**Background**

Many homes and small car parks have a 240 V, 50 A outlet but no safe way to charge an electric car from it. We need a wall-mounted AC charging unit with a fixed charging cable and car connector. The car converts the current itself. The unit switches the mains, signals to the car and guards the user.

**Goals**

- Charge continuously at 240 V, 60 Hz and up to 40 A.
- Give at least 4.5 m of free charging cable.
- Release the connector with one hand and no more than 25 N of thumb force. The car must be told to stop drawing before the connector can leave.
- Cut the power when 20 mA leaks to earth.
- Show the charging state by a light on the front.
- Store cable and connector on the wall, with the connector's nose out of the rain.
- Let one installer mount it with hand tools, and let the owner secure it with a padlock of 6 mm shackle.

**Constraints**

- Volume: 20,000 a year.
- Size: the case on its wall, without the cable fittings below it, within 420 mm high, 240 mm wide and 120 mm deep.
- Environment: outdoors, -30 to 50 °C, sun, rain and knocks; IP54.
- Load: a 200 N tug, both outward on the charging cable where it leaves the unit and on a latched connector.
- Car side: SAE J1772 inlet. The connector's nose is 43.8 mm across outside, 35.2 mm inside and 33.5 mm long. The car's pins are two of 3.6 mm, 15.7 mm apart, one earth of 2.8 mm, and two of 1.5 mm, 21.3 mm apart.
- Supply side: NEMA 6-50 outlet, mounted just below the unit.
- Wall: masonry or a single 38 mm timber stud, with 5 mm screws.
- Later wiring: a rear entry for an M25 x 1.5 conduit adaptor, and provision for two data leads.

The designer's answer:

**What 40 A and a 200 N tug ask for**

- Current: cores of 10 mm² carry 40 / 10 = 4 A/mm². I estimate 13 W lost inside the sealed case, still to be tested.
- Tug: the cable leaves its bend boot 300 mm below the unit's centre, and the screws that hold the unit to its wall mount sit 130.5 mm above and below that centre. An outward 200 N therefore loads the lower pair with 200 x 431 / 261 = 330 N.
- Water: the long joints around the case need seals whose squeeze doesn't depend on the fitter's hand.

**Getting the heat out of a closed box**

1. *A finned metal back in a plastic housing.* An all-plastic case loses. Through a 122 x 22 mm patch of 3 mm plastic (0.2 W/mK), 13 W would need 13 x 0.003 / (0.2 x 0.00268) = 73 K. An all-cast case works, but its side walls alone (about 1,000 x 60 x 3 mm) would weigh 0.5 kg against 0.2 kg in plastic. So an A380 casting closes a 156 x 262 mm window in a PC-ABS housing. Its 13 upright fins give about 0.11 m². At an assumed 4 W/m²K they run 13 / (0.11 x 4) = 30 K over the air.

2. *The main board hangs from the casting.* A board in the cover would drag the heavy cores along at every opening. Here it sits 8 mm under the casting, with its terminals facing the front. A 5 mm soft pad fills the 4 mm gap over a raised pedestal. The terminals' soldered pins stand 1.9 mm proud, which leaves 6.1 mm to the earthed metal. The board is L-shaped, so the rear entries come in beside it.

**Hanging it on an unknown wall**

3. *A bracket first, then the unit.* Screwing the case straight to the wall would make one person hold, level and drill at once. Instead a 1.5 mm steel bracket goes up first. The casting's skirt drops over its end tabs and rests on the upper two, steadied by a hand, while four M6 screws are driven from above and below. There are four rows of five holes and two slots; the three middle openings of each row lie within 16.5 mm of the centre line, so they fall on one stud. Two 16 mm side flanges stiffen the plate. With screws in the outer holes, 330 N x 53 mm over a section modulus of about 220 mm³ gives 80 MPa; soft galvanised steel yields from about 140 MPa.

4. *One screw sits inside a sleeve.* A padlock through the sleeve bars the key. The other three screws stay open, so the lock deters a thief but doesn't armour the unit.

**Carrying mains and earth**

5. *Lines on the board, earth past it.* Each line core ends in a ring lug on an M5 stud in a brass bridge, 7 mm from the next line's. Earth runs from plug to car over one brass piece with three studs, and the third stud bonds the casting. No relay or board copper interrupts it.

6. *Both live cores pass through one 1000:1 transformer.* Their currents cancel unless some leaks away. A leak of 20 mA gives 20 µA for the trip circuit. A second transformer on one core watches for overload.

**Keeping rain out and cables in**

7. *Gaskets squeezed to a stop.* A 3 mm silicone cord in a 2.25 mm gap is squeezed 25%. The casting stops on the housing's back, and the cover's screw wells stop on the housing's bosses. Bonded seals close the eleven cover screws.

8. *The clamp takes the pull.* Steel saddles squeeze each 19 mm cable by 1.5 mm against plastic cradles. M32 glands seal it, and boots spread its bending.

**A connector that holds, warns and lets go**

9. *A pivoted lever with a coil spring.* A springy hook moulded onto the shell would have to bend 5 mm over 48 mm. At 7.2 mm deep its strain would be 1.5 x 7.2 x 5 / 48² = 2.3% at every use, too much for repeated bending, and a thinner hook would bend up under the pull, which acts below it. The lever turns 6° and lifts the hook 5 mm off a catch that it overlaps by about 3.5 mm.

   The pivot lies nearly in line with the pull. Even at the hook's tip, 4 mm off that line, 200 N gives only 800 N·mm of lift. Friction at 0.2 gives 200 x 0.2 x 48 = 1,900 N·mm against it. The lever's neck sees about 20 MPa, roughly doubled at its 0.5 mm corner; moist PA6-GF30 breaks near 100 MPa.

10. *The microswitch opens first.* It trips at 1.8 mm of hook lift, while the hook still overlaps the catch by 1.7 mm.

11. *Closed sockets with louvred bands.* Slotted brass sockets lose grip as they warm and relax. Here beryllium copper does the pressing and silvered brass carries the current on to the core. Each socket has an O-ring, and potting covers the joints behind it.

**Storing five metres of cable**

12. *A separate holster.* An arch of 57 mm radius, three cable diameters, takes four turns side by side. Rubber cable this thick usually asks for 4 to 6 diameters, so the cable's maker must allow 57 mm or the arch must grow. The connector latches into a dock beneath it.

**How the pieces are made at 20,000 a year**

- Housing, cover, handle halves, holster, carrier, retainer, lever, light guide, entry cap and boots: injection moulding, with draft and even walls. The gland holes need slides.
- Heat sink: die casting with tapered fins, then drilling, tapping and powder coating. Earth contacts stay masked.
- Bracket, saddles and terminals: progressive stamping.
- Sockets and lock sleeve: turning.
- Gaskets: moulded as endless cords. Pad: die-cut. Boards: etched, placed and soldered. Latch spring: coiled.
- Bought: glands, inserts, screws, studs, O-rings, contact bands, transformers, microswitch and the moulded supply plug.

**Order of assembly**

1. Melt the inserts into the housing and lay the sink gasket.
2. Fit cap, pad and finished board to the heat sink; screw the sink to the housing.
3. Fit glands and boots, with their nuts loose.
4. Slip boot and retainer over the cable, solder the sockets, seat them and pot them. Then add switch, pivot, lever and lid.
5. Lead the cables in, thread the live cores through the transformers, tighten the lugs, close the saddles and tighten the gland nuts.
6. Plug in the light board and screw on the cover.
7. Fit the bracket for packing; add the holster.

**Check against the brief**

- 40 A continuous: cores sized at 4 A/mm²; temperature rise to be tested.
- Free cable, 4.5 m: met, about 5.2 m.
- Thumb force, 25 N: met while nothing pulls on the connector; a pull adds friction at the hook. The spring is to be wound for 13 N when pressed; at the pad's front edge, the worst place, that and the switch need about 20 N. The 5 N left covers about 5 x 30 / (0.2 x 48) = 16 N of pull; the force under a harder pull is still to be measured.
- Car warned before release: met by the lever's geometry.
- Trip at 20 mA: to be tested.
- State light: met, a 40 x 4 mm bar.
- Storage: met for the nose on masonry, where the arch roofs the dock; open for the cable until its bend radius is settled; on a single stud, to be tested. The holster's outer upper screws are 60 mm apart and can't both reach 38 mm of timber. So a fourth hole sits midway between them, 90 mm straight above the lower one. Two 5 mm screws then enter the middle of the stud, with (38 - 5) / 2 = 16.5 mm of timber on each side; their hold under the coiled cable and a tug is to be tested.
- One installer, hand tools: met; the bracket's tabs carry the unit while one hand steadies it.
- Padlock, 6 mm: met, with an 8 mm hole.
- 20,000 a year: met by the choice of processes; tooling not costed.
- Size: met, 368 x 209 x 103 mm over the cover's lip and the bracket.
- IP54, -30 to 50 °C, sun and knocks: to be tested.
- 200 N tug: the hook, and the bracket with its outer holes used, pass by calculation; the cable clamps, the glands, the plastic bosses and the holster are to be tested. On a single stud the plate also bends across its width. Even shared by its whole 253 mm, 165 N x 51 mm over 95 mm³ gives 89 MPa, and near the lower tabs far less length works. So that case must be worked out, the plate stiffened if it yields, and then tested.
- J1772 and NEMA 6-50: met in the sizes given; fit to be tested on real inlets and outlets.
- Rear entry: met, with 11.5 mm under the bracket for the adaptor's hexagon. The two data ports are cast blind and must be drilled out.

design.py (build123d, millimetres) builds the pieces and their assembly, and ends with product, the parts list, where each made piece names the folder of its shop programs. Its other words: bodies: what moves as one, the first standing still; joins: how the copies of a body hold; joints: a tree, each at 0 in the pose drawn; stops: copies that meet at the end of a range; followers: pushed along until they touch; springs: their two ends; order: each copy with the way it comes from, and how far; show: about six seconds of the product at work; beside: lies by the product; yearly: how many are made in a year; spec: the ratings, loads, sizes and flows of such a product; tools: tool points with their payload; unit: two parts of one bought reducer or screw; harnesses: wires and cables with their ends, holds and runs, cut to length; fills: oil, gas, sand, potting or vacuum in a vessel, not drawn. Part 1 of 2:

FILE: design.py
from math import atan2, degrees, radians, tan

from build123d import *

CABLE_D = 19
SHEET, BEND_R = 1.5, 1.5  # bracket, saddles and terminals
BASE = (Align.CENTER, Align.CENTER, Align.MIN)
HANG = (Align.CENTER, Align.CENTER, Align.MAX)
SIDES, CORNERS = (-1, 1), [(-1, 1), (1, 1), (-1, -1), (1, -1)]

# Housing: its z = 0 is the back
BACK_Z, DEPTH, WALL, DRAFT = 72, 60, 3, 1.5
FLARE = DEPTH * tan(radians(DRAFT))
CROWN, SHOULDER, CORNER, WAIST, HIP, FOOT = (0, 160), (66, 158), (99, 141), (100.5, 40), (89.5, -176), (54, -200)
PLAN_RADII = {SHOULDER: 50, CORNER: 8, HIP: 22, FOOT: 25}
WINDOW = (156, 262, 6)  # width, length, corner radius
CORD, SQUEEZED, GROOVE_W, SEAL_LAND = 3, 2.25, 4, 4.5  # gaskets
EAR_X, EAR_Y, EAR_PITCH, END_PITCH = 90, 143.5, 49.5, 50
SINK_SCREWS = [(s * EAR_X, k * EAR_PITCH) for s in (-1, 1) for k in range(-2, 3)] + [(k * END_PITCH, s * EAR_Y) for s in (-1, 1) for k in (-1, 0, 1)]
COVER_SCREWS = [(s * x, y) for s in (-1, 1) for x, y in ((25, 145), (84, 124), (84, 25), (84, -74), (70, -165))] + [(0, -172)]
BOSS_H, PIPS = 55, 20  # the cover's bosses, and the pairs of pips that keep its gasket
INSERT_D, INSERT_L = 5, 6
COVER_HOLE, SEAL_RING = 4.8, (6.6, 10, 1)  # bore, outside and thickness of a bonded seal's steel
EAR_SLOT = (6.1, 5.1)  # toward the middle, for shrinkage and warmth
GLAND_X, GLAND_Z, GLAND_THREAD, GLAND_AF, GLAND_H = 28.5, 43, 32, 44, 43  # M32 x 1.5
GLAND_Y = FOOT[1] - (BACK_Z - GLAND_Z) * tan(radians(DRAFT))
BOOT_D, BOOT_L, BOOT_NECK, BOOT_FLANGE, BOOT_LIP = 34, 66, 10, 37, 2.5
SEAL_Z, SEAL_L, SEAL_D, NUT_STEP, BOOT_SEAT = 10, 11, 28, 31.8, 34  # inside the gland, tightened
SADDLE_Y, SADDLE_W, SADDLE_L, SADDLE_PITCH, SADDLE_H, SADDLE_R, SADDLE_HOLE = -168, 12, 44, 34, 12.8, 6, 4
BITE = 1.5  # what the clamps take off the cable's diameter
CABLE_Z = GLAND_Z - (SADDLE_Y - GLAND_Y) * tan(radians(DRAFT))
SADDLE_Z = CABLE_Z + SADDLE_H - CABLE_D / 2 + BITE
SADDLE_SCREWS = [(s * GLAND_X + k * SADDLE_PITCH / 2, SADDLE_Y) for s in (-1, 1) for k in (-1, 1)]

# Front cover and status light
GROOVE_Z = BACK_Z - DEPTH - SQUEEZED
LIP_W, LIP_H, PANEL_SCALE, WELL_Z = 2, 6.5, (0.72, 0.85), BACK_Z - BOSS_H
LIGHT_Y, LIGHT_L, LIGHT_W, LIGHT_Z, LIGHT_BOARD, LIGHT_SCREW_X = 60, 40, 4, 12, (70, 24), 29

# Heat sink: its z = 0 lies on the housing's back
FLANGE, FLANGE_T, EAR_R = (172, 278, 12), 3, 5
SKIRT, SKIRT_INSIDE, SKIRT_H, SKIRT_GAP = (165, 269.5, 12), (158, 261, 7), 27, 106
NOTCH_Y, NOTCH_L, NOTCH_DEEP = -7, 64, 8
FINS, FIN_L, FIN_W, FIN_TIP, FIN_H, FIN_PITCH = 13, 272, 4, 2, 21, END_PITCH / 6
ENTRY, ENTRY_THREAD, ENTRY_H, ENTRY_DEEP, ENTRY_SEAL = (-53, -103), 25, 18, 12, 1.6  # M25 x 1.5 for a conduit adaptor, whose hexagon stays under the bracket
CAP_AF = 33
PORTS, PORT_H = [(-16.5, -94.5), (-1.5, -112)], 25
STUD, STUD_H = (-1, -84), 12  # earth stud
PAD_Y, PAD, PAD_R, PAD_LAP, PAD_HOLE, PAD_SCREW_X, PEDESTAL = 26.5, (122, 22, 5), 3, 3, 11, 33, 4  # the pad laps over its earthed pedestal all round
BOARD_TAP, STUD_TAP = (3, 2.5, 5.5, 7.5), (5, 4.2, 8, 11)  # thread, tap drill, tapped and drilled depth

# Wall bracket: its z = 0 is the face on the wall
BRACKET_Z, BRACKET_W, BRACKET_L, SIDE_H = 103, 150, 253, 16
TAB_X, TAB_Y, TAB_W, TAB_H, BOLT_DROP, BOLT_D = 62.5, 130.5, 18, 22, 13, 6
CLINCH_HOLE = 8.7  # for a self-clinching nut M6
ROWS, HOLE_XS, HOLE_D, SLOT_X, SLOT_L = (107, 14.5, -62, -77.5), (-61, -33.5, 0, 33.5, 61), 5.5, 11.7, 9.5
ENTRY_HOLE, PORT_HOLE = 30, 13
BOLT_Z, BOLT_SEAT = BRACKET_Z - BOLT_DROP, 134
SLEEVE_D, SLEEVE_L, SLEEVE_BORE, SLEEVE_HOLE, SLEEVE_FLOOR, SLEEVE_NECK, SHACKLE_D, SHACKLE_Z = 15, 22, 11, 6.6, 4, (11, 2), 8, 15.5

# Main board, in its own frame (parts up); it hangs parts down under the sink
BOARD_T, STANDOFF, BOARD_R = 1.6, 8, 5
BOARD_OUTLINE = [(-74, -122), (-8, -122), (-8, -60), (74, -60), (74, 126), (-74, 126)]
BOARD_HOLES = [(66, 119), (-66, 119), (0, 74), (PAD_SCREW_X, PAD_Y), (-PAD_SCREW_X, PAD_Y), (42, -53), (0, -53), (-42, -53), (-14, -114), (-66, -114)]
TERMINAL_PITCH, EARTH_PITCH, TERMINAL_Y = 21, 12.5, -25
TERMINALS = [(k * TERMINAL_PITCH, TERMINAL_Y) for k in (2.5, 1.5, -1.5, -2.5)]  # L1, L2 in; L2, L1 out
EARTH_STUDS = (EARTH_PITCH, 0, -EARTH_PITCH)  # supply, heat sink and car, on one piece of brass
STUDS = TERMINALS + [(x, TERMINAL_Y) for x in EARTH_STUDS]
TERMINAL_W, EARTH_W, TERMINAL_L, TERMINAL_H, PIN_W, PIN_L, PIN_HOLE, LUG_T, WASHER_T = 14, 37, 17, 10, 3, 3.5, 3.6, 1.2, 1.2
PINS = {width: [(i * (width / 2 - PIN_W), j * (TERMINAL_L - SHEET) / 2) for i, j in CORNERS] for width in (TERMINAL_W, EARTH_W)}
STUD_HOLE = 5  # for a self-clinching stud M5
RINGS, RING_D, RING_BORE, RING_T, RING_Z = [(-36, -112), (-54, -80)], 34, 18, 13, 19  # leakage and load transformers
RING_PINS = [(x, y) for y in (-4, 4) for x in (-7.5, 7.5)]

# Vehicle connector, SAE J1772; in the handle's frame x runs back from its front face and y up to the latch
NOSE_D, NOSE_BORE, NOSE_L, TUBE_L, KEY_H = 43.8, 35.2, 33.5, 34, 2
DISC_D, DISC_T, RETAINER_T, KEY_W, COLLAR_T, SOCKET_L, BARREL_L = 49.6, 3.5, 2.5, 4, 2, 35, 12
CONTACTS = {"power": [(-7.85, 6.8), (7.85, 6.8)], "earth": [(0, -10.6)], "signal": [(-10.65, -5.6), (10.65, -5.6)]}
TUBE_D = {"power": 10.3, "earth": 9.5, "signal": 7.1}
SOCKETS = {"power": (3.6, 7, 9, 7, 4.5), "earth": (2.8, 6, 9, 7, 4.5), "signal": (1.5, 4, 6, 3.5, 1.5)}  # pin, body, collar, barrel, solder cup
PIN_DEEP, PIN_PLAY, MOUTH, CUP_DEEP = {"power": 26, "earth": 26, "signal": 18}, 0.2, 0.2, 9
BAND_L, BAND_T, BAND_ROOM, BAND_GRIP, PINCH = 10, 0.15, 1, 0.08, 0.25  # the band's seat is BAND_ROOM over the pin, its ends BAND_GRIP over the seat, its waist PINCH under the pin
JOURNAL, JOURNAL_L, RING_GROOVE = 0.7, 4.5, (0.75, 1.8, 1.4)  # over the body; the groove for an O-ring of 1 mm cord: under the body, start, width
SPIGOT_D, POT_MOUTH, POT_BORE, POT_D, POT_L = 38.4, 25, 31.7, 35.2, 45
SHELL, BARREL_R, HANDLE_R, NECK_X, SWEEP_R, SWEEP, TAIL_L = 2.5, 27.5, 23, 95, 110, 35, 40
TAIL = Pos(NECK_X, -SWEEP_R) * Rot(0, 0, -SWEEP) * Pos(0, SWEEP_R)
CLAMP_XS = (1, 17)
HANDLE_SCREWS = [(x, s * y) for x, y in ((24, 22.5), (90, 17)) for s in (-1, 1)] + [tuple((TAIL * Pos(sum(CLAMP_XS) / 2, s * 17)).position)[:2] for s in (-1, 1)]
HANDLE_SEAT, DOWEL_D, DOWEL_H = 4.5, 5.4, 1.5
LEVER_W, CHANNEL_Y, PIVOT, PIVOT_L, LIFT, HOOK_X, HEEL_X = 12, 28.5, (36, 30), 20, 6, -12, 92  # the pivot lies nearly in line with the hook, so a pull doesn't lift it
SPRING_X, SPRING_Y, SPRING_D, SPRING_WIRE, SPRING_L = 77, 19, 7, 0.7, 15
SWITCH, SWITCH_T, SWITCH_HOLES, SWITCH_PINS, PLUNGER_X, PLUNGER_Y = (61.5, 19), 5.3, (-3.25, 3.25), (-5.08, 0, 5.08), -1.5, 8.2
SWITCH_STROKE, SWITCH_BOARD, FINGER = 3, (18, 14), (8, 2.6)  # the switch opens at 1.8 of the hook's 5 mm of lift
DISC_X = SHELL + 0.1

# Holster for the connector and its cable: its z = 0 is the face on the wall, y is up
HOLSTER_T, HOLSTER_DROP, HOLSTER_SCREWS = 3.5, 20, [(-30, 28), (0, 28), (30, 28), (0, -62)]
ARCH_R, ARCH_L, ARCH_FLARE, FENCE_H = 3 * CABLE_D, 80, 3, 25
ARCH_FOOT = Plane((0, 0, 0), z_dir=(0, ARCH_L, -ARCH_FLARE))
DOCK_Y, DOCK_BORE, DOCK_H, CATCH_R = -20, 44.5, 38, 29.5  # the groove and the catch of a J1772 inlet
CATCH_Z = DOCK_H + HOOK_X + 0.5

# Supply plug, NEMA 6-50P, angled
PLUG_D, PLUG_H, PLUG_L = 56, 32, 65


def post(d, z0, z1, draft=1.0):
    """A round boss or core pin, d across at z0, that narrows toward z1."""
    h = abs(z1 - z0)
    return Solid.make_cone(d / 2, d / 2 - h * tan(radians(draft)), h, Plane((0, 0, z0), z_dir=(0, 0, z1 - z0)))


def drafted(sketch, z0, z1, draft=1.0):
    """The sketch at z0, drawn to z1 with draft."""
    solid = Solid.extrude_taper(sketch.face(), (0, 0, abs(z1 - z0)), draft)
    return Pos(0, 0, z0) * (solid if z1 > z0 else solid.mirror(Plane.XY))


def oblong(w, l, r, grow=0.0):
    with BuildSketch() as sketch:
        RectangleRounded(w + 2 * grow, l + 2 * grow, r + grow)
    return sketch.sketch


def slot(l, w):
    with BuildSketch() as sketch:
        SlotOverall(l, w)
    return sketch.sketch


def outline(points, radius=0.0):
    with BuildSketch() as sketch:
        Polygon(*points, align=None)
        if radius:
            fillet(sketch.vertices(), radius)
    return sketch.sketch


def turned(points):
    """Points (r, z), revolved about z."""
    with BuildPart() as part:
        with BuildSketch(Plane.XZ):
            Polygon(*points, align=None)
        revolve(axis=Axis.Z)
    return part.part


def bent(points, radii, width, plane):
    """A strip of sheet: points and radii lie on one face, the metal is to their left."""
    with BuildPart() as strip:
        with BuildSketch(plane):
            with BuildLine():
                FilletPolyline(*points, radius=radii)
                offset(amount=SHEET, side=Side.LEFT)
            make_face()
        extrude(amount=width / 2, both=True)
    return strip.part


def tapped(thread, drill, tap_depth, depth):
    """A blind tapped hole, from z = 0 upward."""
    return turned([(0, 0), (thread / 2, 0), (thread / 2, tap_depth), (drill / 2, tap_depth), (drill / 2, depth), (0, depth + 0.3 * drill)])


def plan(grow=0.0):
    """The housing's outline at its back."""
    left = lambda p: (-p[0], p[1])
    with BuildSketch() as sketch:
        with BuildLine():
            Polyline(left(HIP), left(FOOT), FOOT, HIP)
            ThreePointArc(HIP, WAIST, CORNER)
            Line(CORNER, SHOULDER)
            ThreePointArc(SHOULDER, CROWN, left(SHOULDER))
            Line(left(SHOULDER), left(CORNER))
            ThreePointArc(left(CORNER), left(WAIST), left(HIP))
        make_face()
        for (x, y), radius in PLAN_RADII.items():
            fillet([v for v in sketch.vertices() if abs(abs(v.X) - x) + abs(v.Y - y) < 0.01], radius)
        if grow:
            offset(amount=grow)
    return sketch.sketch


def gland_place(side):
    return Pos(side * GLAND_X, GLAND_Y, GLAND_Z) * Rot(90 - DRAFT, 0, 0)


def tub(inset):
    """The housing's body, less inset on sides and back."""
    with BuildPart() as body:
        add(drafted(plan(FLARE - inset), -DEPTH, -inset, DRAFT))
        if inset:
            chamfer(body.edges().group_by(Axis.Z)[-1], 1)
        else:
            fillet(body.edges().group_by(Axis.Z)[-1], 3)
    return body.part


def make_housing():
    seat = SADDLE_Z - BACK_Z
    with BuildPart() as housing:
        add(tub(0))
        with BuildPart(mode=Mode.SUBTRACT):  # the room inside, less the ribs that tie the cover's bosses to the nearest wall
            add(tub(WALL))
            with Locations(*[Location((x, y), degrees(atan2(0, x) if abs(x) > FOOT[0] else atan2(y, 0))) for x, y in COVER_SCREWS]):
                add(drafted(Pos(15, 0) * slot(30, 2.2), -2, 4 - BOSS_H, 0.5), mode=Mode.SUBTRACT)
        with Locations(*COVER_SCREWS):
            add(post(11, -2.5, -BOSS_H, 0.5))
            add(post(INSERT_D, -BOSS_H, -WALL, 0.5), mode=Mode.SUBTRACT)
        add(drafted(oblong(*WINDOW, 2 * SEAL_LAND), -1, -WALL - SQUEEZED, 3))  # frame under the gasket groove
        with Locations(*SINK_SCREWS):
            add(post(9.5, -2, -11))
        with Locations(*SADDLE_SCREWS):
            add(post(8, -2, seat))
            add(drafted(Pos(0, 5) * Rot(0, 0, 90) * slot(16, 2), -2, seat, 0.5))  # gussets against the cable's pull
        with Locations((-GLAND_X, SADDLE_Y), (GLAND_X, SADDLE_Y)):  # cable cradles
            add(drafted(slot(SADDLE_PITCH - 2, 2.4), -2, seat, 0.5))
            with Locations((0, 0, CABLE_Z - BACK_Z)):
                Cylinder(CABLE_D / 2, 4, rotation=(90, 0, 0), mode=Mode.SUBTRACT)
        add(drafted(oblong(*WINDOW), -6, 1), mode=Mode.SUBTRACT)
        with BuildSketch():
            add(oblong(*WINDOW, SEAL_LAND + GROOVE_W / 2))
            add(oblong(*WINDOW, SEAL_LAND - GROOVE_W / 2), mode=Mode.SUBTRACT)
        extrude(amount=-SQUEEZED, mode=Mode.SUBTRACT)
        with Locations(*SINK_SCREWS):
            add(post(INSERT_D, 0, -8.5, 0.5), mode=Mode.SUBTRACT)
        with Locations(*SADDLE_SCREWS):
            add(post(3, seat, -WALL, 0.5), mode=Mode.SUBTRACT)
        with Locations(*[(s * GLAND_X, GLAND_Y, GLAND_Z - BACK_Z) for s in (-1, 1)]):  # gland holes M32
            Cylinder(GLAND_THREAD / 2 + 0.2, 10, rotation=(90, 0, 0), mode=Mode.SUBTRACT)
    return housing.part


def gasket(path):
    with BuildPart() as ring:
        with BuildSketch(Plane(path @ 0, z_dir=path % 0)):
            Circle(CORD / 2)
        sweep(path=path)
    return ring.part


def make_sink_gasket():
    return gasket(oblong(*WINDOW, SEAL_LAND).wire())


def make_cover_gasket():
    return gasket(plan(FLARE - WALL / 2).wire())


def dish(z):
    """The cover's bevelled front, with its panel at z."""
    rim = plan(FLARE - WALL / 2 - GROOVE_W / 2 - LIP_W - 1).face()
    with BuildSketch() as panel:
        add(rim)
        scale(by=(*PANEL_SCALE, 1), about=(0, 0, 0))
    return Solid.make_loft([Pos(0, 0, z) * panel.wire(), Pos(0, 0, z + GROOVE_Z - WALL) * rim.outer_wire()], ruled=True)


def make_cover():
    middle, half, well = FLARE - WALL / 2, GROOVE_W / 2, post(15.4, 0, WELL_Z)
    cord = plan(middle).wire()
    with BuildPart() as cover:
        add(drafted(plan(middle + half + LIP_W), GROOVE_Z + LIP_H, GROOVE_Z - WALL))
        fillet(cover.edges().group_by(Axis.Z)[0], 2)
        add(drafted(plan(middle + half + 0.1), GROOVE_Z + LIP_H, GROOVE_Z), mode=Mode.SUBTRACT)
        add(drafted(plan(middle - half), GROOVE_Z, GROOVE_Z + LIP_H))
        add(drafted(plan(middle - half - LIP_W + 0.2), GROOVE_Z + LIP_H, GROOVE_Z), mode=Mode.SUBTRACT)
        with Locations(*[cord @ (k / PIPS) + (cord % (k / PIPS)).cross(Vector(0, 0, s * (half + 0.2))) for k in range(PIPS) for s in SIDES]):
            add(post(1.8, GROOVE_Z - 1, GROOVE_Z + 2))
        add(dish(0))
        with BuildPart(mode=Mode.SUBTRACT):  # the hollow, less its ribs
            add(dish(WALL))
            with Locations((0, 105), (0, 10), (0, -55), (0, -125)):
                add(drafted(slot(210, 1.8), 2, GROOVE_Z - 1), mode=Mode.SUBTRACT)
            with Locations(Location((-45, -20), 90), Location((45, -20), 90)):
                add(drafted(slot(380, 1.8), 2, GROOVE_Z - 1), mode=Mode.SUBTRACT)
            with Locations(*COVER_SCREWS):
                add(well, mode=Mode.SUBTRACT)
        with Locations(*COVER_SCREWS):  # screw wells
            add(well.split(Plane.XY.offset(GROOVE_Z - 1)))
            add(post(11.6, -1, WELL_Z - WALL), mode=Mode.SUBTRACT)
            Cylinder(COVER_HOLE / 2, WELL_Z, align=BASE, mode=Mode.SUBTRACT)
        with Locations((-LIGHT_SCREW_X, LIGHT_Y), (LIGHT_SCREW_X, LIGHT_Y)):
            add(post(6.4, 2, LIGHT_Z))
            add(post(2.45, LIGHT_Z, WALL, 0.5), mode=Mode.SUBTRACT)
        with Locations((0, LIGHT_Y)):
            add(drafted(slot(LIGHT_L + 0.2, LIGHT_W + 0.2), WALL, 0), mode=Mode.SUBTRACT)
    return cover.part


def make_light_guide():
    with BuildPart() as guide:
        add(drafted(slot(LIGHT_L + 8, LIGHT_W + 8), 0, 2))
        add(drafted(slot(LIGHT_L, LIGHT_W), 0, -WALL))
        add(drafted(slot(LIGHT_L, LIGHT_W - 1), 2, LIGHT_Z - WALL - 2.5))
    return guide.part


def make_heat_sink():
    with BuildSketch() as flange:
        add(oblong(*FLANGE))
        for x, y in SINK_SCREWS:
            with Locations(Location((x, y), 0 if abs(x) == EAR_X else 90) * Pos(-EAR_R * (1 if (x if abs(x) == EAR_X else y) > 0 else -1), 0)):
                SlotOverall(4 * EAR_R, 2 * EAR_R)
    with BuildPart() as fin:
        with BuildSketch(Plane.XY.offset(FLANGE_T)):
            SlotOverall(FIN_L, FIN_W, rotation=90)
        with BuildSketch(Plane.XY.offset(FIN_H)):
            SlotOverall(FIN_L - 9, FIN_TIP, rotation=90)
        loft()
        with Locations((0, 0, FLANGE_T)):
            Box(FIN_W + 3, FIN_L + 3, 1, align=HANG)
        fillet(fin.faces().filter_by(Plane.XY).sort_by(Axis.Z)[1].inner_wires()[0].edges(), 0.8)
    with BuildPart() as sink:
        add(drafted(oblong(*SKIRT), FLANGE_T, SKIRT_H, DRAFT))
        add(drafted(oblong(*SKIRT_INSIDE, SKIRT_H * tan(radians(DRAFT))), SKIRT_H, 0, DRAFT), mode=Mode.SUBTRACT)
        add(drafted(oblong(SKIRT_GAP + 2, 2 * FIN_L, 5), SKIRT_H, 0, DRAFT), mode=Mode.SUBTRACT)  # open ends for the rising air
        with Locations((0, NOTCH_Y)):
            add(drafted(oblong(2 * SKIRT[0], NOTCH_L + 6, 8), SKIRT_H, SKIRT_H - NOTCH_DEEP, 20), mode=Mode.SUBTRACT)
        add(drafted(flange.sketch, 0, FLANGE_T, 3))
        with GridLocations(FIN_PITCH, 0, FINS, 1):
            add(fin.part)
        with Locations((-2.5 * FIN_PITCH, ENTRY[1])):  # the fins stop short of the entry and the ports
            add(drafted(oblong(8 * FIN_PITCH + 1, 44, 0.5 + FIN_H * tan(radians(3))), FIN_H + 1, FLANGE_T, 3), mode=Mode.SUBTRACT)
        with Locations(*[Location((x, y * (FIN_L / 2) / EAR_Y), 90) for x, y in SINK_SCREWS if abs(y) == EAR_Y]):  # gussets to the end ears
            add(drafted(slot(5.5, 1.8), FLANGE_T, 2 * FLANGE_T, 3))
        with Locations(ENTRY):
            add(post(35, 1, ENTRY_H, DRAFT))
            add(post(29, 0, ENTRY_H - ENTRY_DEEP, 3), mode=Mode.SUBTRACT)
            Cylinder(ENTRY_THREAD / 2, ENTRY_H, align=BASE, mode=Mode.SUBTRACT)
        with Locations(*PORTS):  # blind ports, to be drilled out for data leads
            add(post(15.5, 1, PORT_H, DRAFT))
            add(post(9.5, PORT_H, PORT_H - 3, 5), mode=Mode.SUBTRACT)
            add(post(6.5, PORT_H - 3, PORT_H - 6, 5), mode=Mode.SUBTRACT)
            add(post(9.5, 0, PORT_H - 8, 2.5), mode=Mode.SUBTRACT)
        with Locations((0, PAD_Y)):
            add(drafted(oblong(PAD[0] - 2 * PAD_LAP, PAD[1] - 2 * PAD_LAP, PAD_R, 0.2), 0, -PEDESTAL, 3))
        with Locations(*[(-x, y, -STANDOFF) for x, y in BOARD_HOLES]):
            add(post(8, STANDOFF, 0, 3))
            add(tapped(*BOARD_TAP), mode=Mode.SUBTRACT)
        with Locations((*STUD, -STUD_H)):
            add(post(12, STUD_H, 0, 3))
            add(tapped(*STUD_TAP), mode=Mode.SUBTRACT)
        with Locations(*[Location((x, y), degrees(atan2(y, x))) for x, y in SINK_SCREWS]):
            add(drafted(slot(*EAR_SLOT), FLANGE_T, 0, 4), mode=Mode.SUBTRACT)
        with Locations(*[bolt_place(i, j, BOLT_Z - BACK_Z) for i, j in CORNERS]):
            add(bolt_core(), mode=Mode.SUBTRACT)
    return sink.part


def bolt_core():
    """Hole and flat seat for a bracket screw, in the skirt."""
    return turned([(0, -4.5), (3.2, -4.5), (3.45, 0), (8.2, 0), (8.4, 4), (0, 4)])


def bolt_place(i, j, z=BOLT_Z):
    return Pos(i * TAB_X, j * BOLT_SEAT, z) * Rot(-90 * j, 0, 0)


def make_bracket():
    side, end = BRACKET_W / 2 - SHEET, TAB_Y - SHEET
    with BuildPart() as bracket:
        add(bent([(-side, -SIDE_H), (-side, -SHEET), (side, -SHEET), (side, -SIDE_H)], BEND_R, BRACKET_L, Plane.XZ))
        with Locations((-TAB_X, 0), (TAB_X, 0)):
            add(bent([(-end, -TAB_H), (-end, -SHEET), (end, -SHEET), (end, -TAB_H)], BEND_R, TAB_W, Plane.YZ))
        with Locations(*[Pos(i * TAB_X, j * end, -BOLT_DROP) * Rot(90 * j, 0, 0) for i, j in CORNERS]):
            Cylinder(CLINCH_HOLE / 2, 4 * SHEET, mode=Mode.SUBTRACT)
        with BuildSketch():
            with Locations(*[(x, y) for x in HOLE_XS for y in ROWS]):
                Circle(HOLE_D / 2)
            with Locations(*[(s * SLOT_X, y) for s in (-1, 1) for y in ROWS]):
                SlotOverall(SLOT_L, HOLE_D)
            with Locations(*PORTS):
                Circle(PORT_HOLE / 2)
            with Locations(ENTRY):
                Circle(ENTRY_HOLE / 2)
        extrude(amount=-SHEET, mode=Mode.SUBTRACT)
    return bracket.part


def make_lock_sleeve():
    """A padlock through the cross hole bars the key from the screw inside."""
    r, bore, neck = SLEEVE_D / 2, SLEEVE_BORE / 2, SLEEVE_NECK[0] / 2
    with BuildPart() as sleeve:
        add(turned([(SLEEVE_HOLE / 2, 0), (neck, 0), (neck, SLEEVE_NECK[1]), (r, SLEEVE_NECK[1]), (r, SLEEVE_L - 0.5), (r - 0.5, SLEEVE_L), (bore, SLEEVE_L), (bore, SLEEVE_FLOOR), (SLEEVE_HOLE / 2, SLEEVE_FLOOR)]))
        with Locations((0, 0, SHACKLE_Z)):
            Cylinder(SHACKLE_D / 2, 2 * SLEEVE_D, rotation=(0, 90, 0), mode=Mode.SUBTRACT)
    return sleeve.part


def make_entry_cap():
    top = BRACKET_Z - BACK_Z - ENTRY_H - ENTRY_SEAL
    with BuildSketch() as hexagon:  # spanner flats under the bracket
        RegularPolygon(CAP_AF / 2, 6, major_radius=False, rotation=30)
        fillet(hexagon.vertices(), 3)
    with BuildPart() as cap:
        add(drafted(hexagon.sketch, 0, 2.5))
        add(post(ENTRY_HOLE - 1, 2.5, top, 2))
        fillet(cap.edges().group_by(Axis.Z)[-1], 0.6)
        Cylinder(ENTRY_THREAD / 2, ENTRY_DEEP - 1, align=HANG)
        add(post(ENTRY_THREAD - 4.5, 1 - ENTRY_DEEP, top - 2.5), mode=Mode.SUBTRACT)
    return cap.part


def make_boot():
    r, tip = BOOT_D / 2, CABLE_D / 2 - 0.1
    return turned([(13.5, -BOOT_LIP), (BOOT_FLANGE / 2, -BOOT_LIP), (BOOT_FLANGE / 2 - 0.1, 0), (r, 0), (r - 0.1, BOOT_NECK), (tip + 1.3, BOOT_L), (tip, BOOT_L), (tip + 0.15, BOOT_L - 14)])


def make_saddle():
    x, end = CABLE_D / 2, SADDLE_L / 2
    with BuildPart() as saddle:
        add(bent([(-end, 0), (-x, 0), (-x, SADDLE_H), (x, SADDLE_H), (x, 0), (end, 0)], [BEND_R + SHEET, SADDLE_R, SADDLE_R, BEND_R + SHEET], SADDLE_W, Plane.XZ))
        with GridLocations(SADDLE_PITCH, 0, 2, 1):
            Hole(SADDLE_HOLE / 2)
    return saddle.part


def make_terminal(width=TERMINAL_W, studs=(0,)):
    y, under = TERMINAL_L / 2 - SHEET, TERMINAL_H - SHEET
    with BuildPart() as terminal:
        add(bent([(-y, 0), (-y, under), (y, under), (y, 0)], BEND_R, width, Plane.YZ))
        with Locations(*PINS[width]):
            Box(PIN_W, SHEET, PIN_L, align=HANG)
        with Locations(*[(x, 0) for x in studs]):
            Hole(STUD_HOLE / 2)
    return terminal.part


def make_earth_terminal():
    return make_terminal(EARTH_W, EARTH_STUDS)


def make_thermal_pad():
    with BuildPart() as pad:
        extrude(oblong(*PAD[:2], PAD_R), PAD[2])
        with GridLocations(2 * PAD_SCREW_X, 0, 2, 1):
            Hole(PAD_HOLE / 2)
    return pad.part


def board(shape, holes):
    with BuildPart() as plate:
        with BuildSketch():
            add(shape)
            for d, spots in holes.items():
                with Locations(*spots):
                    Circle(d / 2, mode=Mode.SUBTRACT)
        extrude(amount=BOARD_T)
    return plate.part


def make_main_board():
    pins = lambda spots, pattern: [(x + i, y + j) for x, y in spots for i, j in pattern]
    return board(outline(BOARD_OUTLINE, BOARD_R), {3.2: BOARD_HOLES, PIN_HOLE: pins(TERMINALS, PINS[TERMINAL_W]) + pins([(0, TERMINAL_Y)], PINS[EARTH_W]), 1.1: pins(RINGS, RING_PINS)})


def make_light_board():
    return board(oblong(*LIGHT_BOARD, 2), {3.2: [(-LIGHT_SCREW_X, 0), (LIGHT_SCREW_X, 0)]})


def make_switch_board():
    return board(oblong(*SWITCH_BOARD, 1), {1.5: [(x, 0) for x in SWITCH_PINS]})


def handle_body(inset):
    """Half of the handle, above z = 0, less inset all round."""
    r = HANDLE_R - inset
    with BuildPart() as body:
        with BuildSketch() as barrel:
            Polygon((inset, 0), (NECK_X, 0), (NECK_X, r), (80, r), (45, BARREL_R - inset), (inset, BARREL_R - inset), align=None)
            fillet([v for v in barrel.vertices() if 40 < v.X < 85], 150)
        revolve(axis=Axis.X, revolution_arc=180)
        revolve(body.faces().sort_by(Axis.X)[-1], Axis((NECK_X, -SWEEP_R, 0), (0, 0, -1)), SWEEP)
        extrude(body.faces().filter_by(GeomType.PLANE).sort_by(Axis.X)[-1], TAIL_L - inset)
    return body.part


def hood(inset=0.0):
    """The cheeks beside the latch lever."""
    return drafted(outline([(inset, 15), (108 - inset, 12), (114 - 2 * inset, 19), (96, 36 - inset), (72, 37 - inset), (52, 42 - inset), (20, 42 - inset), (inset, 35 - inset)], 4), 0, LEVER_W / 2 + 3.2 - inset, 2)


def channel():
    """The lever's room; its hub and finger pass through the floor."""
    x0, x1, dip = PIVOT[0] - 5.5, SWITCH[0] + 3, CHANNEL_Y - 4.5
    return drafted(outline([(-5, CHANNEL_Y), (x0, CHANNEL_Y), (x0, dip), (x1, dip), (x1, CHANNEL_Y), (120, CHANNEL_Y), (120, 50), (-5, 50)]), 0, LEVER_W / 2 + 0.3)


def drains():
    """Notches in the seam that let out the rain which passes the lever."""
    return [place * drafted(oblong(3, 8, 0.5), 0, 0.8, 3) for place in (Pos(PIVOT[0], 1 - BARREL_R), TAIL * Pos(-2, 1 - HANDLE_R))]


def key_notch():
    """In the front wall, for the key of the nose, which so goes in one way up only."""
    return drafted(Pos(0, -NOSE_D / 2) * oblong(2 * SHELL + 2, 2 * KEY_H + 0.6, 0.3), 0, KEY_W / 2 + 0.1)


def rib(seat_r, t=2.1):
    """A rib across a handle half, with a half-round seat."""
    with BuildPart() as wall:
        add(drafted(Rot(0, 0, 90) * slot(60, t), BARREL_R, 0, 0.6))
        Cylinder(seat_r, 4, rotation=(0, 90, 0), mode=Mode.SUBTRACT)
    return wall.part


def handle_half(boss_d):
    """What both halves of the handle share."""
    across = lambda x: Pos(x, 0) * Rot(0, 90, 0)
    discs = DISC_X + DISC_T + COLLAR_T + RETAINER_T
    with BuildPart() as half:
        add(handle_body(0))
        add(hood())
        for end in (Rot(0, 91, 0), TAIL * Pos(TAIL_L, 0) * Rot(0, -91, 0)):  # draft on both ends
            split(bisect_by=Plane(end))
        with Locations(PIVOT):
            add(post(9, 0, PIVOT_L / 2 + SHELL, 3))
        with BuildPart(mode=Mode.SUBTRACT):  # the room inside, less ribs and bosses
            add(handle_body(SHELL))
            add(drafted(outline([(16, 12), (106, 12), (110, 19), (103.5, CHANNEL_Y - WALL), (16, CHANNEL_Y - WALL)]), 0, LEVER_W / 2 + 0.5, 2))
            add(Pos(discs + 1.4, 0) * rib(DISC_D / 2 - 3, 2.8), mode=Mode.SUBTRACT)
            add(TAIL * Pos(TAIL_L - SHELL - BOOT_LIP - 1.1, 0) * rib(14), mode=Mode.SUBTRACT)
            with Locations(*[TAIL * Pos(x, 0) for x in CLAMP_XS]):  # cable clamp
                add(rib((CABLE_D - BITE) / 2), mode=Mode.SUBTRACT)
            with Locations((DISC_X + 4, 0)):  # key for carrier and retainer
                add(drafted(slot(12, KEY_W - 0.2), BARREL_R, DISC_D / 2 - 2), mode=Mode.SUBTRACT)
            with Locations(*HANDLE_SCREWS):
                add(post(boss_d, BARREL_R, 0, 0.8), mode=Mode.SUBTRACT)
            with Locations(*[(SWITCH[0] + x, SWITCH[1]) for x in SWITCH_HOLES]):
                add(post(4.2, BARREL_R, SWITCH_T / 2), mode=Mode.SUBTRACT)
            with Locations((SPRING_X, SPRING_Y - 0.6)):  # spring seat
                add(drafted(slot(SPRING_D + 6, 3), BARREL_R, 0, 0.5), mode=Mode.SUBTRACT)
        add(channel(), mode=Mode.SUBTRACT)
        add([*drains(), key_notch()], mode=Mode.SUBTRACT)
        with Locations(Pos(SPRING_X, SPRING_Y) * Rot(-90, 0, 0)):
            Cylinder(SPRING_D / 2 + 0.5, 12, align=BASE, mode=Mode.SUBTRACT)
        with Locations(PIVOT):
            Cylinder(1.55, PIVOT_L / 2 + 0.2, align=BASE, mode=Mode.SUBTRACT)
            add(post(4.4, LEVER_W / 2, LEVER_W / 2 + 1, 40), mode=Mode.SUBTRACT)  # lead-in
        with Locations(across(SHELL / 2)):
            Cylinder(NOSE_D / 2 + 0.1, SHELL + 0.1, mode=Mode.SUBTRACT)
        with Locations(TAIL * across(TAIL_L - SHELL / 2)):
            Cylinder(BOOT_D / 2 + 0.05, SHELL + 0.1, mode=Mode.SUBTRACT)
    return half.part


def make_handle_shell():
    with BuildPart() as shell:
        add(handle_half(7.8))
        with Locations(*HANDLE_SCREWS):  # hollow dowels that locate the lid
            add(post(DOWEL_D, 0, -DOWEL_H, 3))
            add(post(3.2, -DOWEL_H, 0), mode=Mode.SUBTRACT)
            add(post(2.45, 0, 11, 0.5), mode=Mode.SUBTRACT)
        with Locations(*[(SWITCH[0] + x, SWITCH[1]) for x in SWITCH_HOLES]):  # pins halfway into the microswitch
            add(post(1.85, SWITCH_T / 2, 0, 0.5))
        mirror(about=Plane.XY, mode=Mode.REPLACE)
    return shell.part


def make_handle_lid():
    with BuildPart() as lid:
        add(handle_half(10))
        with Locations(*HANDLE_SCREWS):
            add(post(6.6, BARREL_R, HANDLE_SEAT, 0.8), mode=Mode.SUBTRACT)
            add(post(DOWEL_D + 0.2, 0, DOWEL_H + 0.2, 3), mode=Mode.SUBTRACT)
            Cylinder(1.6, HANDLE_SEAT, align=BASE, mode=Mode.SUBTRACT)
    return lid.part


def keyed_disc(t):
    with BuildPart() as disc:
        add(post(DISC_D, -t, 0))
        with GridLocations(DISC_D, 0, 2, 1):
            add(drafted(outline([(i * 2.3, j * (KEY_W / 2 + 0.1)) for i, j in ((-1, -1), (1, -1), (1, 1), (-1, 1))]), 0, -t), mode=Mode.SUBTRACT)
    return disc.part


def chamber(kind):
    """A contact's own room in the carrier: collar pocket, bore for journal and O-ring, and the lip that keeps the band and leads the pin in."""
    pin, body, collar = SOCKETS[kind][:3]
    r, hole, back, lip = (body + JOURNAL + 0.15) / 2, pin / 2 + PIN_PLAY, -DISC_T - COLLAR_T, TUBE_L - 2
    return turned([(0, back), (collar / 2 + 0.12, back), (collar / 2 + 0.08, -DISC_T), (r + 0.2, -DISC_T), (r, 0.5 - DISC_T), (r - SOCKET_L * tan(radians(0.5)), lip),
                   (hole, lip), (hole, TUBE_L - 0.8), (hole + 0.5, TUBE_L), (0, TUBE_L)])


def make_carrier():
    length, back = NOSE_L + DISC_X, -DISC_T - COLLAR_T
    with BuildPart() as key:  # opposite the latch, for the inlet's keyway; its tip leads in
        for z, w, y in ((0, KEY_W, 0), (length - 5, KEY_W - 0.6, 0.3), (length - 1, KEY_W / 2, KEY_H - 0.2)):
            with BuildSketch(Plane.XY.offset(z)):
                with Locations((0, y - NOSE_D / 2)):
                    RectangleRounded(w, 2 * KEY_H, 0.6)
        loft(ruled=True)
    with BuildPart() as carrier:
        add(keyed_disc(DISC_T))
        add(post(NOSE_D, 0, length, 0.5))
        add(post(NOSE_BORE + 2 * length * tan(radians(0.5)), length, 0, 0.5), mode=Mode.SUBTRACT)
        chamfer(carrier.edges().group_by(Axis.Z)[-1], 0.8)
        add(key.part)
        add(post(SPIGOT_D, -DISC_T, back + 0.2))
        add(post(SPIGOT_D - 3, back, -DISC_T), mode=Mode.SUBTRACT)
        for kind, spots in CONTACTS.items():
            with Locations(*spots):
                add(post(TUBE_D[kind], 0, TUBE_L, 0.5))
                add(post(SOCKETS[kind][2] + 2.6, -DISC_T, back))  # a wall round each collar
                add(chamber(kind), mode=Mode.SUBTRACT)
    return carrier.part


def make_retainer():
    """It passes over the cable and bears on the collars. The potting runs through its mouth onto the carrier, and embeds collars, solder joints and the jacket's end."""
    back = -COLLAR_T - RETAINER_T
    with BuildPart() as retainer:
        add(keyed_disc(-back))
        add(post(POT_D, back, -POT_L, 0.5))
        add(post(POT_BORE, -POT_L, back, 0.5), mode=Mode.SUBTRACT)
        add(post(SPIGOT_D + 0.1, 0, -COLLAR_T), mode=Mode.SUBTRACT)
        Hole(POT_MOUTH / 2)
        for kind, spots in CONTACTS.items():
            with Locations(*spots):
                Hole(SOCKETS[kind][3] / 2 + 0.15)
    return retainer.part


def make_socket(kind):
    """From the mouth: the band's seat, room for the pin, the journal with its O-ring, the collar and the solder cup."""
    pin, body, collar, barrel, cup = SOCKETS[kind]
    bore, seat, journal, end = pin + PIN_PLAY, pin + BAND_ROOM, body + JOURNAL, -COLLAR_T - BARREL_L
    floor, shoulder = SOCKET_L - PIN_DEEP[kind], SOCKET_L - BAND_L
    with BuildPart() as socket:
        add(turned([(0, floor - 0.3 * bore), (bore / 2, floor), (bore / 2, shoulder), (seat / 2, shoulder), (seat / 2, SOCKET_L - MOUTH), (seat / 2 + MOUTH, SOCKET_L), (body / 2, SOCKET_L), (body / 2, JOURNAL_L + 1),
                    (journal / 2, JOURNAL_L), (journal / 2, 0), (collar / 2, 0), (collar / 2, -COLLAR_T), (barrel / 2, -COLLAR_T), (barrel / 2, end), (cup / 2, end), (cup / 2, end + CUP_DEEP), (0, end + CUP_DEEP + 0.3 * cup)]))
        with Locations((0, 0, RING_GROOVE[1])):
            add(ring(body - RING_GROOVE[0], collar, RING_GROOVE[2]), mode=Mode.SUBTRACT)
    return socket.part


def make_power_socket():
    return make_socket("power")


def make_earth_socket():
    return make_socket("earth")


def make_signal_socket():
    return make_socket("signal")


def make_lever():
    """Hook in front, thumb pad behind; the toe and the heel are its stops, and the finger works the microswitch."""
    heel, seat = CHANNEL_Y + (HEEL_X - PIVOT[0]) * tan(radians(LIFT)), SPRING_Y + SPRING_L
    side = [(-24, 33), (-16, 26), (HOOK_X, 26), (HOOK_X, 31), (1, 31), (2, CHANNEL_Y), (7, CHANNEL_Y), (8, 31), (44, 31), (SPRING_X - 6, seat), (SPRING_X + 6, seat), (HEEL_X, heel),
            (HEEL_X, 45), (78, 43.5), (66, 45), (58, 41), (20, 41), (-20, 37.5)]
    pocket = [(-20.5, 33), (-14.3, 27.5), (-14.3, 33.3), (44, 33.3), (68, 36.3), (89.5, 36.7), (89.5, 42), (78, 41), (66, 42.3), (58, 38.7), (20, 38.7), (-19, 35.3)]
    with BuildPart() as lever:
        add(drafted(outline(side, 0.5), 0, LEVER_W / 2))
        with Locations(PIVOT):
            add(post(8, 0, LEVER_W / 2))
        with Locations(Location((SWITCH[0] + PLUNGER_X, SWITCH[1] + PLUNGER_Y + 0.1 + FINGER[0] / 2), 90)):
            add(drafted(slot(*FINGER), 0, LEVER_W / 2))
        add(drafted(outline(pocket, 0.8), LEVER_W / 2, 1.5), mode=Mode.SUBTRACT)
        mirror(about=Plane.XY)
        with Locations(Pos(SPRING_X, seat) * Rot(90, 0, 0)):  # spring peg
            add(post(4.5, -1, 3.5, 6))
        with Locations(PIVOT):
            Hole(1.6)
    return lever.part


def catch_window():
    """Through the holster's plate, up to the back of the catch."""
    return drafted(Pos(0, DOCK_Y + CATCH_R - 2.4) * oblong(LEVER_W + 1.4, 6, 0.8), 0, CATCH_Z, 0.6)


def make_holster():
    """The cable is coiled over the arch, behind its fence; the connector latches into the dock beneath, out of the rain."""
    r, top = ARCH_R + ARCH_FLARE, ARCH_L + HOLSTER_T
    with BuildPart() as holster:
        add(turned([(ARCH_R - HOLSTER_T, 0), (ARCH_R, 0), (r, ARCH_L - 2), (r + 2, ARCH_L), (r + FENCE_H, ARCH_L), (r + FENCE_H - 0.3, top - 1), (r + FENCE_H - 1.3, top), (r, top), (r - HOLSTER_T, ARCH_L - 0.5)]))
        split(bisect_by=ARCH_FOOT)
        width = 2 * ARCH_R - HOLSTER_T
        add(drafted(Pos(0, -HOLSTER_DROP / 2) * Rot(0, 0, 90) * slot(width + HOLSTER_DROP, width), 0, HOLSTER_T))
        with Locations((0, DOCK_Y)):
            add(post(DOCK_BORE + 2 * WALL + 0.6, 1, DOCK_H, 0.5))
            add(drafted(Pos(0, -NOSE_D / 2 - 1.5) * oblong(KEY_W + 2 + 2 * WALL, 9, 2), 1, DOCK_H, 0.5))
            add(drafted(Pos(0, CATCH_R - 3) * oblong(LEVER_W, 6, 1), CATCH_Z, CATCH_Z + 4, 8))
            add(post(DOCK_BORE, DOCK_H, HOLSTER_T, 0.5), mode=Mode.SUBTRACT)
            add(drafted(Pos(0, -NOSE_D / 2) * oblong(KEY_W + 2, 2 * KEY_H + 2, 1), DOCK_H, HOLSTER_T, 0.5), mode=Mode.SUBTRACT)
        add(catch_window(), mode=Mode.SUBTRACT)
        with Locations(*HOLSTER_SCREWS):
            add(post(HOLE_D + 0.2, HOLSTER_T, 0), mode=Mode.SUBTRACT)
    return holster.part


def make_spring():
    return ring(SPRING_D - 2 * SPRING_WIRE, SPRING_D, SPRING_L)


# Bought parts
def ring(bore, d, h):
    return turned([(bore / 2, 0), (d / 2, 0), (d / 2, h), (bore / 2, h)])


def screw(d, length, head_d, head_h, rim, top_d, key=0.0):
    """With a hexagon socket of size key, or else a cross recess."""
    with BuildPart() as part:
        with BuildSketch(Plane.XZ):
            with BuildLine():
                Polyline((top_d / 2, head_h), (0, head_h), (0, -length), (0.39 * d, -length), (d / 2, 0.12 * d - length), (d / 2, 0), (head_d / 2, 0), (head_d / 2, rim))
                SagittaArc((head_d / 2, rim), (top_d / 2, head_h), -0.12 * (head_h - rim))
            make_face()
        revolve(axis=Axis.Z)
        with BuildSketch(Plane.XY.offset(head_h)):
            if key:
                RegularPolygon(key / 2, 6, major_radius=False)
            else:
                with PolarLocations(0, 2, angular_range=180):
                    Rectangle(0.85 * d, 0.2 * d)
        extrude(amount=-0.55 * head_h, mode=Mode.SUBTRACT)
    return part.part


def hexagon(af, profile):
    with BuildPart() as part:
        with BuildSketch():
            RegularPolygon(af / 2, 6, major_radius=False)
        extrude(amount=GLAND_H + 1, both=True)
        add(turned(profile), mode=Mode.INTERSECT)
    return part.part


def make_gland_body():
    r = GLAND_THREAD / 2
    return hexagon(GLAND_AF, [(10.5, -13), (r - 0.7, -13), (r, -12.3), (r, 1), (26.5, 1), (26.5, 4), (19.5, 4), (19.5, 24), (SEAL_D / 2, 24), (SEAL_D / 2, SEAL_Z), (10.5, SEAL_Z)])


def make_gland_seal():
    """As squeezed: shut in by the body and the thrust ring, it bites into the jacket."""
    return Pos(0, 0, SEAL_Z) * ring(CABLE_D - 1, SEAL_D, SEAL_L)


def make_gland_ring():
    """The nut's step drives it onto the seal; its back clamps the boot's flange."""
    r, foot = SEAL_D / 2 - 0.1, SEAL_Z + SEAL_L
    return turned([(10.5, foot), (r, foot), (r, 28), (19.3, 28), (19.3, NUT_STEP), (10.5, NUT_STEP)])


def make_gland_nut():
    mouth, pocket = BOOT_D / 2 + 0.05, BOOT_FLANGE / 2 + 0.05
    with BuildPart() as nut:
        add(hexagon(GLAND_AF, [(19.5, 5.5), (26.5, 5.5), (26.5, 17), (21.9, 20.5), (21.9, 24), (21.5, 24), (21.2, 36), (mouth + 0.8, GLAND_H), (mouth, GLAND_H),
                               (mouth, BOOT_SEAT), (pocket, BOOT_SEAT), (pocket, NUT_STEP), (19.5, NUT_STEP)]))
        fillet(nut.edges().filter_by_position(Axis.Z, 35.9, 36.1), 10)
    return nut.part


def make_locknut():
    return hexagon(41, [(GLAND_THREAD / 2, 0), (20, 0), (24, -2), (24, -7), (GLAND_THREAD / 2, -7)])


def make_band(kind):
    """A cage of louvres, sprung into its seat; each presses on the pin with about 2 N."""
    pin = SOCKETS[kind][0]
    r, waist = (pin + BAND_ROOM + BAND_GRIP) / 2, (pin - PINCH) / 2 + BAND_T
    outside = [(r, 0), (r, 1.5), (waist, BAND_L / 2), (r, BAND_L - 1.5), (r, BAND_L)]
    with BuildPart() as band:
        add(turned(outside + [(x - BAND_T, z) for x, z in outside[::-1]]))
        with Locations((0, 0, BAND_L / 2)), PolarLocations(r, round(3 * pin)):
            Box(2 * BAND_ROOM, 0.25, BAND_L - 3.2, mode=Mode.SUBTRACT)
    return band.part


def make_ring_transformer():
    with BuildPart() as part:
        Box(22, RING_T, 8, align=BASE)
        with Locations(Pos(0, 0, RING_Z) * Rot(90, 0, 0)):
            Cylinder(RING_D / 2, RING_T)
            Hole(RING_BORE / 2)
        with Locations(*RING_PINS):
            Cylinder(0.45, PIN_L, align=HANG)
    return part.part


def make_switch_case():
    with BuildPart() as case:
        with Locations((0, 0.75)):
            Box(13.3, 6.5, SWITCH_T)
        with Locations(*[(x, 0) for x in SWITCH_HOLES]):
            Hole(1)
        with Locations(Pos(PLUNGER_X, 4) * Rot(90, 0, 0)):
            Cylinder(0.95, 3.3, align=BASE, mode=Mode.SUBTRACT)
        with Locations(*[(x, -4.25) for x in SWITCH_PINS]):
            Box(0.5, 3.5, 1.2)
    return case.part


def make_switch_plunger():
    with BuildPart() as plunger:
        with Locations(Pos(PLUNGER_X, PLUNGER_Y) * Rot(90, 0, 0)):
            Cylinder(0.9, 4.4, align=BASE)
        fillet(plunger.edges().group_by(Axis.Y)[-1], 0.3)
    return plunger.part


def make_plug_body():
    with BuildPart() as body:
        Cylinder(PLUG_D / 2, PLUG_H, align=BASE)
        fillet(body.edges().filter_by(GeomType.CIRCLE), 4)
        with Locations(Pos(0, 0, PLUG_H / 2) * Rot(-90, 0, 0)):
            add(post(28, 15, PLUG_L, 3))
    return body.part


def make_plug_blades():
    with BuildPart() as blades:
        for x, width in ((-11.1, 10), (11.1, 12)):
            with Locations((x, 6, PLUG_H)):
                Box(2.5, width, 30, align=BASE)
        with Locations((0, -16, PLUG_H)):
            Cylinder(3.2, 33, align=BASE)
    return blades.part

# Places
PLUG = Pos(-GLAND_X, -600)
HOLSTER = Pos(340, -320)
BOARD = Pos(0, 0, BACK_Z - STANDOFF) * Rot(0, 180, 0)
HANDLE = Pos(470, -5, BARREL_R) * Rot(0, 0, 135)
CARRIER = HANDLE * Pos(DISC_X, 0) * Rot(0, -90, 0)
FLIP = Rot(180, 0, 0)
on_board = lambda spot, z=0.0: BOARD * Pos(*spot, BOARD_T + z)
in_carrier = lambda spot, z=0.0: CARRIER * Pos(*spot, z - DISC_T)
LUGS = [on_board(spot, TERMINAL_H) for spot in STUDS] + [Pos(*STUD, BACK_Z - STUD_H) * FLIP]

if __name__ == "__main__":
    lock_washer, stud = ring(5.3, 11, WASHER_T), turned([(0, 0), (2.5, 0), (2.5, 9.4), (1.9, 10), (0, 10)])
    terminal_nut = hexagon(8, [(2.5, 0), (4, 0), (4.8, 0.5), (4.8, 4.2), (4, 4.7), (2.5, 4.7)])
    clinch_nut = turned([(BOLT_D / 2, -0.9), (CLINCH_HOLE / 2, -0.9), (CLINCH_HOLE / 2, 0), (5.5, 0), (5.5, 4), (BOLT_D / 2, 4)])
    insert = turned([(2, 0), (2, -INSERT_L), (INSERT_D / 2, -INSERT_L), (INSERT_D / 2, 0)])
    sink_screw, bracket_screw, bracket_washer = screw(4, 10, 7.6, 2.2, 0.35, 3.4, 2.5), screw(6, 12, 10, 6, 5.4, 9, 5), ring(6.4, 16, 1.2)
    cover_screw, board_screw, earth_screw = screw(4, 10, 8, 3.1, 1.4, 4.9), screw(3, 6, 5.6, 2.4, 1.1, 3.2), screw(5, 8, 9.5, 3.7, 1.7, 5.7)
    saddle_screw, handle_screw, light_screw = screw(3.5, 13, 6.6, 2.9, 1.7, 4.5), screw(2.9, 13, 5.5, 2.4, 1.4, 3.6), screw(2.9, 9.5, 5.5, 2.4, 1.4, 3.6)
    gland_body, gland_seal, gland_nut, gland_washer, locknut = make_gland_body(), make_gland_seal(), make_gland_nut(), ring(GLAND_THREAD + 0.2, 41, 1.25), make_locknut()
    boot, saddle, terminal, transformer = make_boot(), make_saddle(), make_terminal(), make_ring_transformer()
    gland_ring, seal_ring, seal_lip = make_gland_ring(), ring(*SEAL_RING), Pos(0, 0, -0.15) * ring(4, SEAL_RING[0], SEAL_RING[2] + 0.3)
    power_socket, signal_socket, band_z, groove_z = make_power_socket(), make_signal_socket(), SOCKET_L - BAND_L, RING_GROOVE[1] + RING_GROOVE[2] / 2
    band, o_ring = {kind: make_band(kind) for kind in SOCKETS}, {kind: Solid.make_torus((sizes[1] - 1) / 2 + 0.5, 0.5) for kind, sizes in SOCKETS.items()}
    assembly = Compound(children=[
        Pos(0, 0, BACK_Z) * make_housing(),  # Housing-1
        *[Pos(x, y, BACK_Z) * insert for x, y in SINK_SCREWS],  # Sink insert
        *[Pos(x, y, WELL_Z) * FLIP * insert for x, y in COVER_SCREWS],  # Cover insert
        Pos(0, 0, BACK_Z - SQUEEZED + CORD / 2) * make_sink_gasket(),  # Sink gasket-1
        Pos(0, 0, BACK_Z) * make_heat_sink(),  # Heat sink-1
        *[Pos(x, y, BACK_Z + FLANGE_T) * sink_screw for x, y in SINK_SCREWS],  # Sink screw
        Pos(*ENTRY, BACK_Z + ENTRY_H) * ring(ENTRY_THREAD + 0.2, 32, 2),  # Cap seal-1
        Pos(*ENTRY, BACK_Z + ENTRY_H + ENTRY_SEAL) * make_entry_cap(),  # Entry cap-1
        Pos(0, PAD_Y, BACK_Z - PEDESTAL) * FLIP * make_thermal_pad(),  # Thermal pad-1
        BOARD * make_main_board(),  # Main board-1
        *[on_board(spot) * board_screw for spot in BOARD_HOLES],  # Board screw
        *[on_board(spot) * terminal for spot in TERMINALS],  # Terminal
        on_board((0, TERMINAL_Y)) * make_earth_terminal(),  # Earth terminal-1
        *[on_board(spot, TERMINAL_H - SHEET) * stud for spot in STUDS],  # Terminal stud
        *[lug * Pos(0, 0, LUG_T) * lock_washer for lug in LUGS],  # Lock washer
        *[lug * Pos(0, 0, LUG_T + WASHER_T) * terminal_nut for lug in LUGS[:-1]],  # Terminal nut
        LUGS[-1] * Pos(0, 0, LUG_T + WASHER_T) * earth_screw,  # Earth screw-1
        on_board(RINGS[0]) * transformer,  # Leakage transformer-1
        on_board(RINGS[1]) * transformer,  # Load transformer-1
        *[gland_place(s) * gland_washer for s in SIDES],  # Gland washer
        *[gland_place(s) * gland_body for s in SIDES],  # Gland body
        *[gland_place(s) * gland_seal for s in SIDES],  # Gland seal
        *[gland_place(s) * gland_ring for s in SIDES],  # Gland ring
        *[gland_place(s) * gland_nut for s in SIDES],  # Gland nut
        *[gland_place(s) * Pos(0, 0, -WALL) * locknut for s in SIDES],  # Gland locknut
        *[gland_place(s) * Pos(0, 0, BOOT_SEAT) * boot for s in SIDES],  # Boot
        *[Pos(s * GLAND_X, SADDLE_Y, SADDLE_Z) * FLIP * saddle for s in SIDES],  # Saddle
        *[Pos(x, y, SADDLE_Z - SHEET) * FLIP * saddle_screw for x, y in SADDLE_SCREWS],  # Saddle screw
        Location() * make_cover(),  # Cover-1
        Pos(0, 0, GROOVE_Z + CORD / 2) * make_cover_gasket(),  # Cover gasket-1
        Pos(0, LIGHT_Y, WALL) * make_light_guide(),  # Light guide-1
        Pos(0, LIGHT_Y, LIGHT_Z + BOARD_T) * FLIP * make_light_board(),  # Light board-1
        *[Pos(s * LIGHT_SCREW_X, LIGHT_Y, LIGHT_Z + BOARD_T) * light_screw for s in SIDES],  # Light screw
        *[Pos(x, y, WELL_Z - WALL) * FLIP * seal_ring for x, y in COVER_SCREWS],  # Screw washer
        *[Pos(x, y, WELL_Z - WALL) * FLIP * seal_lip for x, y in COVER_SCREWS],  # Screw seal
        *[Pos(x, y, WELL_Z - WALL - SEAL_RING[2]) * FLIP * cover_screw for x, y in COVER_SCREWS],  # Cover screw
        Pos(0, 0, BRACKET_Z) * make_bracket(),  # Wall bracket-1
        *[bolt_place(*corner) * Pos(0, 0, TAB_Y - SHEET - BOLT_SEAT) * FLIP * clinch_nut for corner in CORNERS],  # Bracket nut
        *[bolt_place(*corner) * bracket_washer for corner in CORNERS[:3]],  # Bracket washer
        bolt_place(*CORNERS[3]) * make_lock_sleeve(),  # Lock sleeve-1
        *[bolt_place(*corner) * Pos(0, 0, 1.2) * bracket_screw for corner in CORNERS[:3]],  # Bracket screw
        bolt_place(*CORNERS[3]) * Pos(0, 0, SLEEVE_FLOOR) * screw(6, 16, 10, 6, 5.4, 9, 5),  # Lock screw-1
        HANDLE * make_handle_shell(),  # Handle shell-1
        HANDLE * make_handle_lid(),  # Handle lid-1
        *[HANDLE * Pos(x, y, HANDLE_SEAT) * handle_screw for x, y in HANDLE_SCREWS],  # Handle screw
        CARRIER * make_carrier(),  # Carrier-1
        in_carrier((0, 0)) * make_retainer(),  # Retainer-1
        *[in_carrier(spot) * power_socket for spot in CONTACTS["power"]],  # Power socket
        in_carrier(CONTACTS["earth"][0]) * make_earth_socket(),  # Earth socket-1
        *[in_carrier(spot) * signal_socket for spot in CONTACTS["signal"]],  # Signal socket
        *[in_carrier(spot, band_z) * band["power"] for spot in CONTACTS["power"]],  # Power band
        in_carrier(CONTACTS["earth"][0], band_z) * band["earth"],  # Earth band-1
        *[in_carrier(spot, band_z) * band["signal"] for spot in CONTACTS["signal"]],  # Signal band
        *[in_carrier(spot, groove_z) * o_ring["power"] for spot in CONTACTS["power"]],  # Power seal
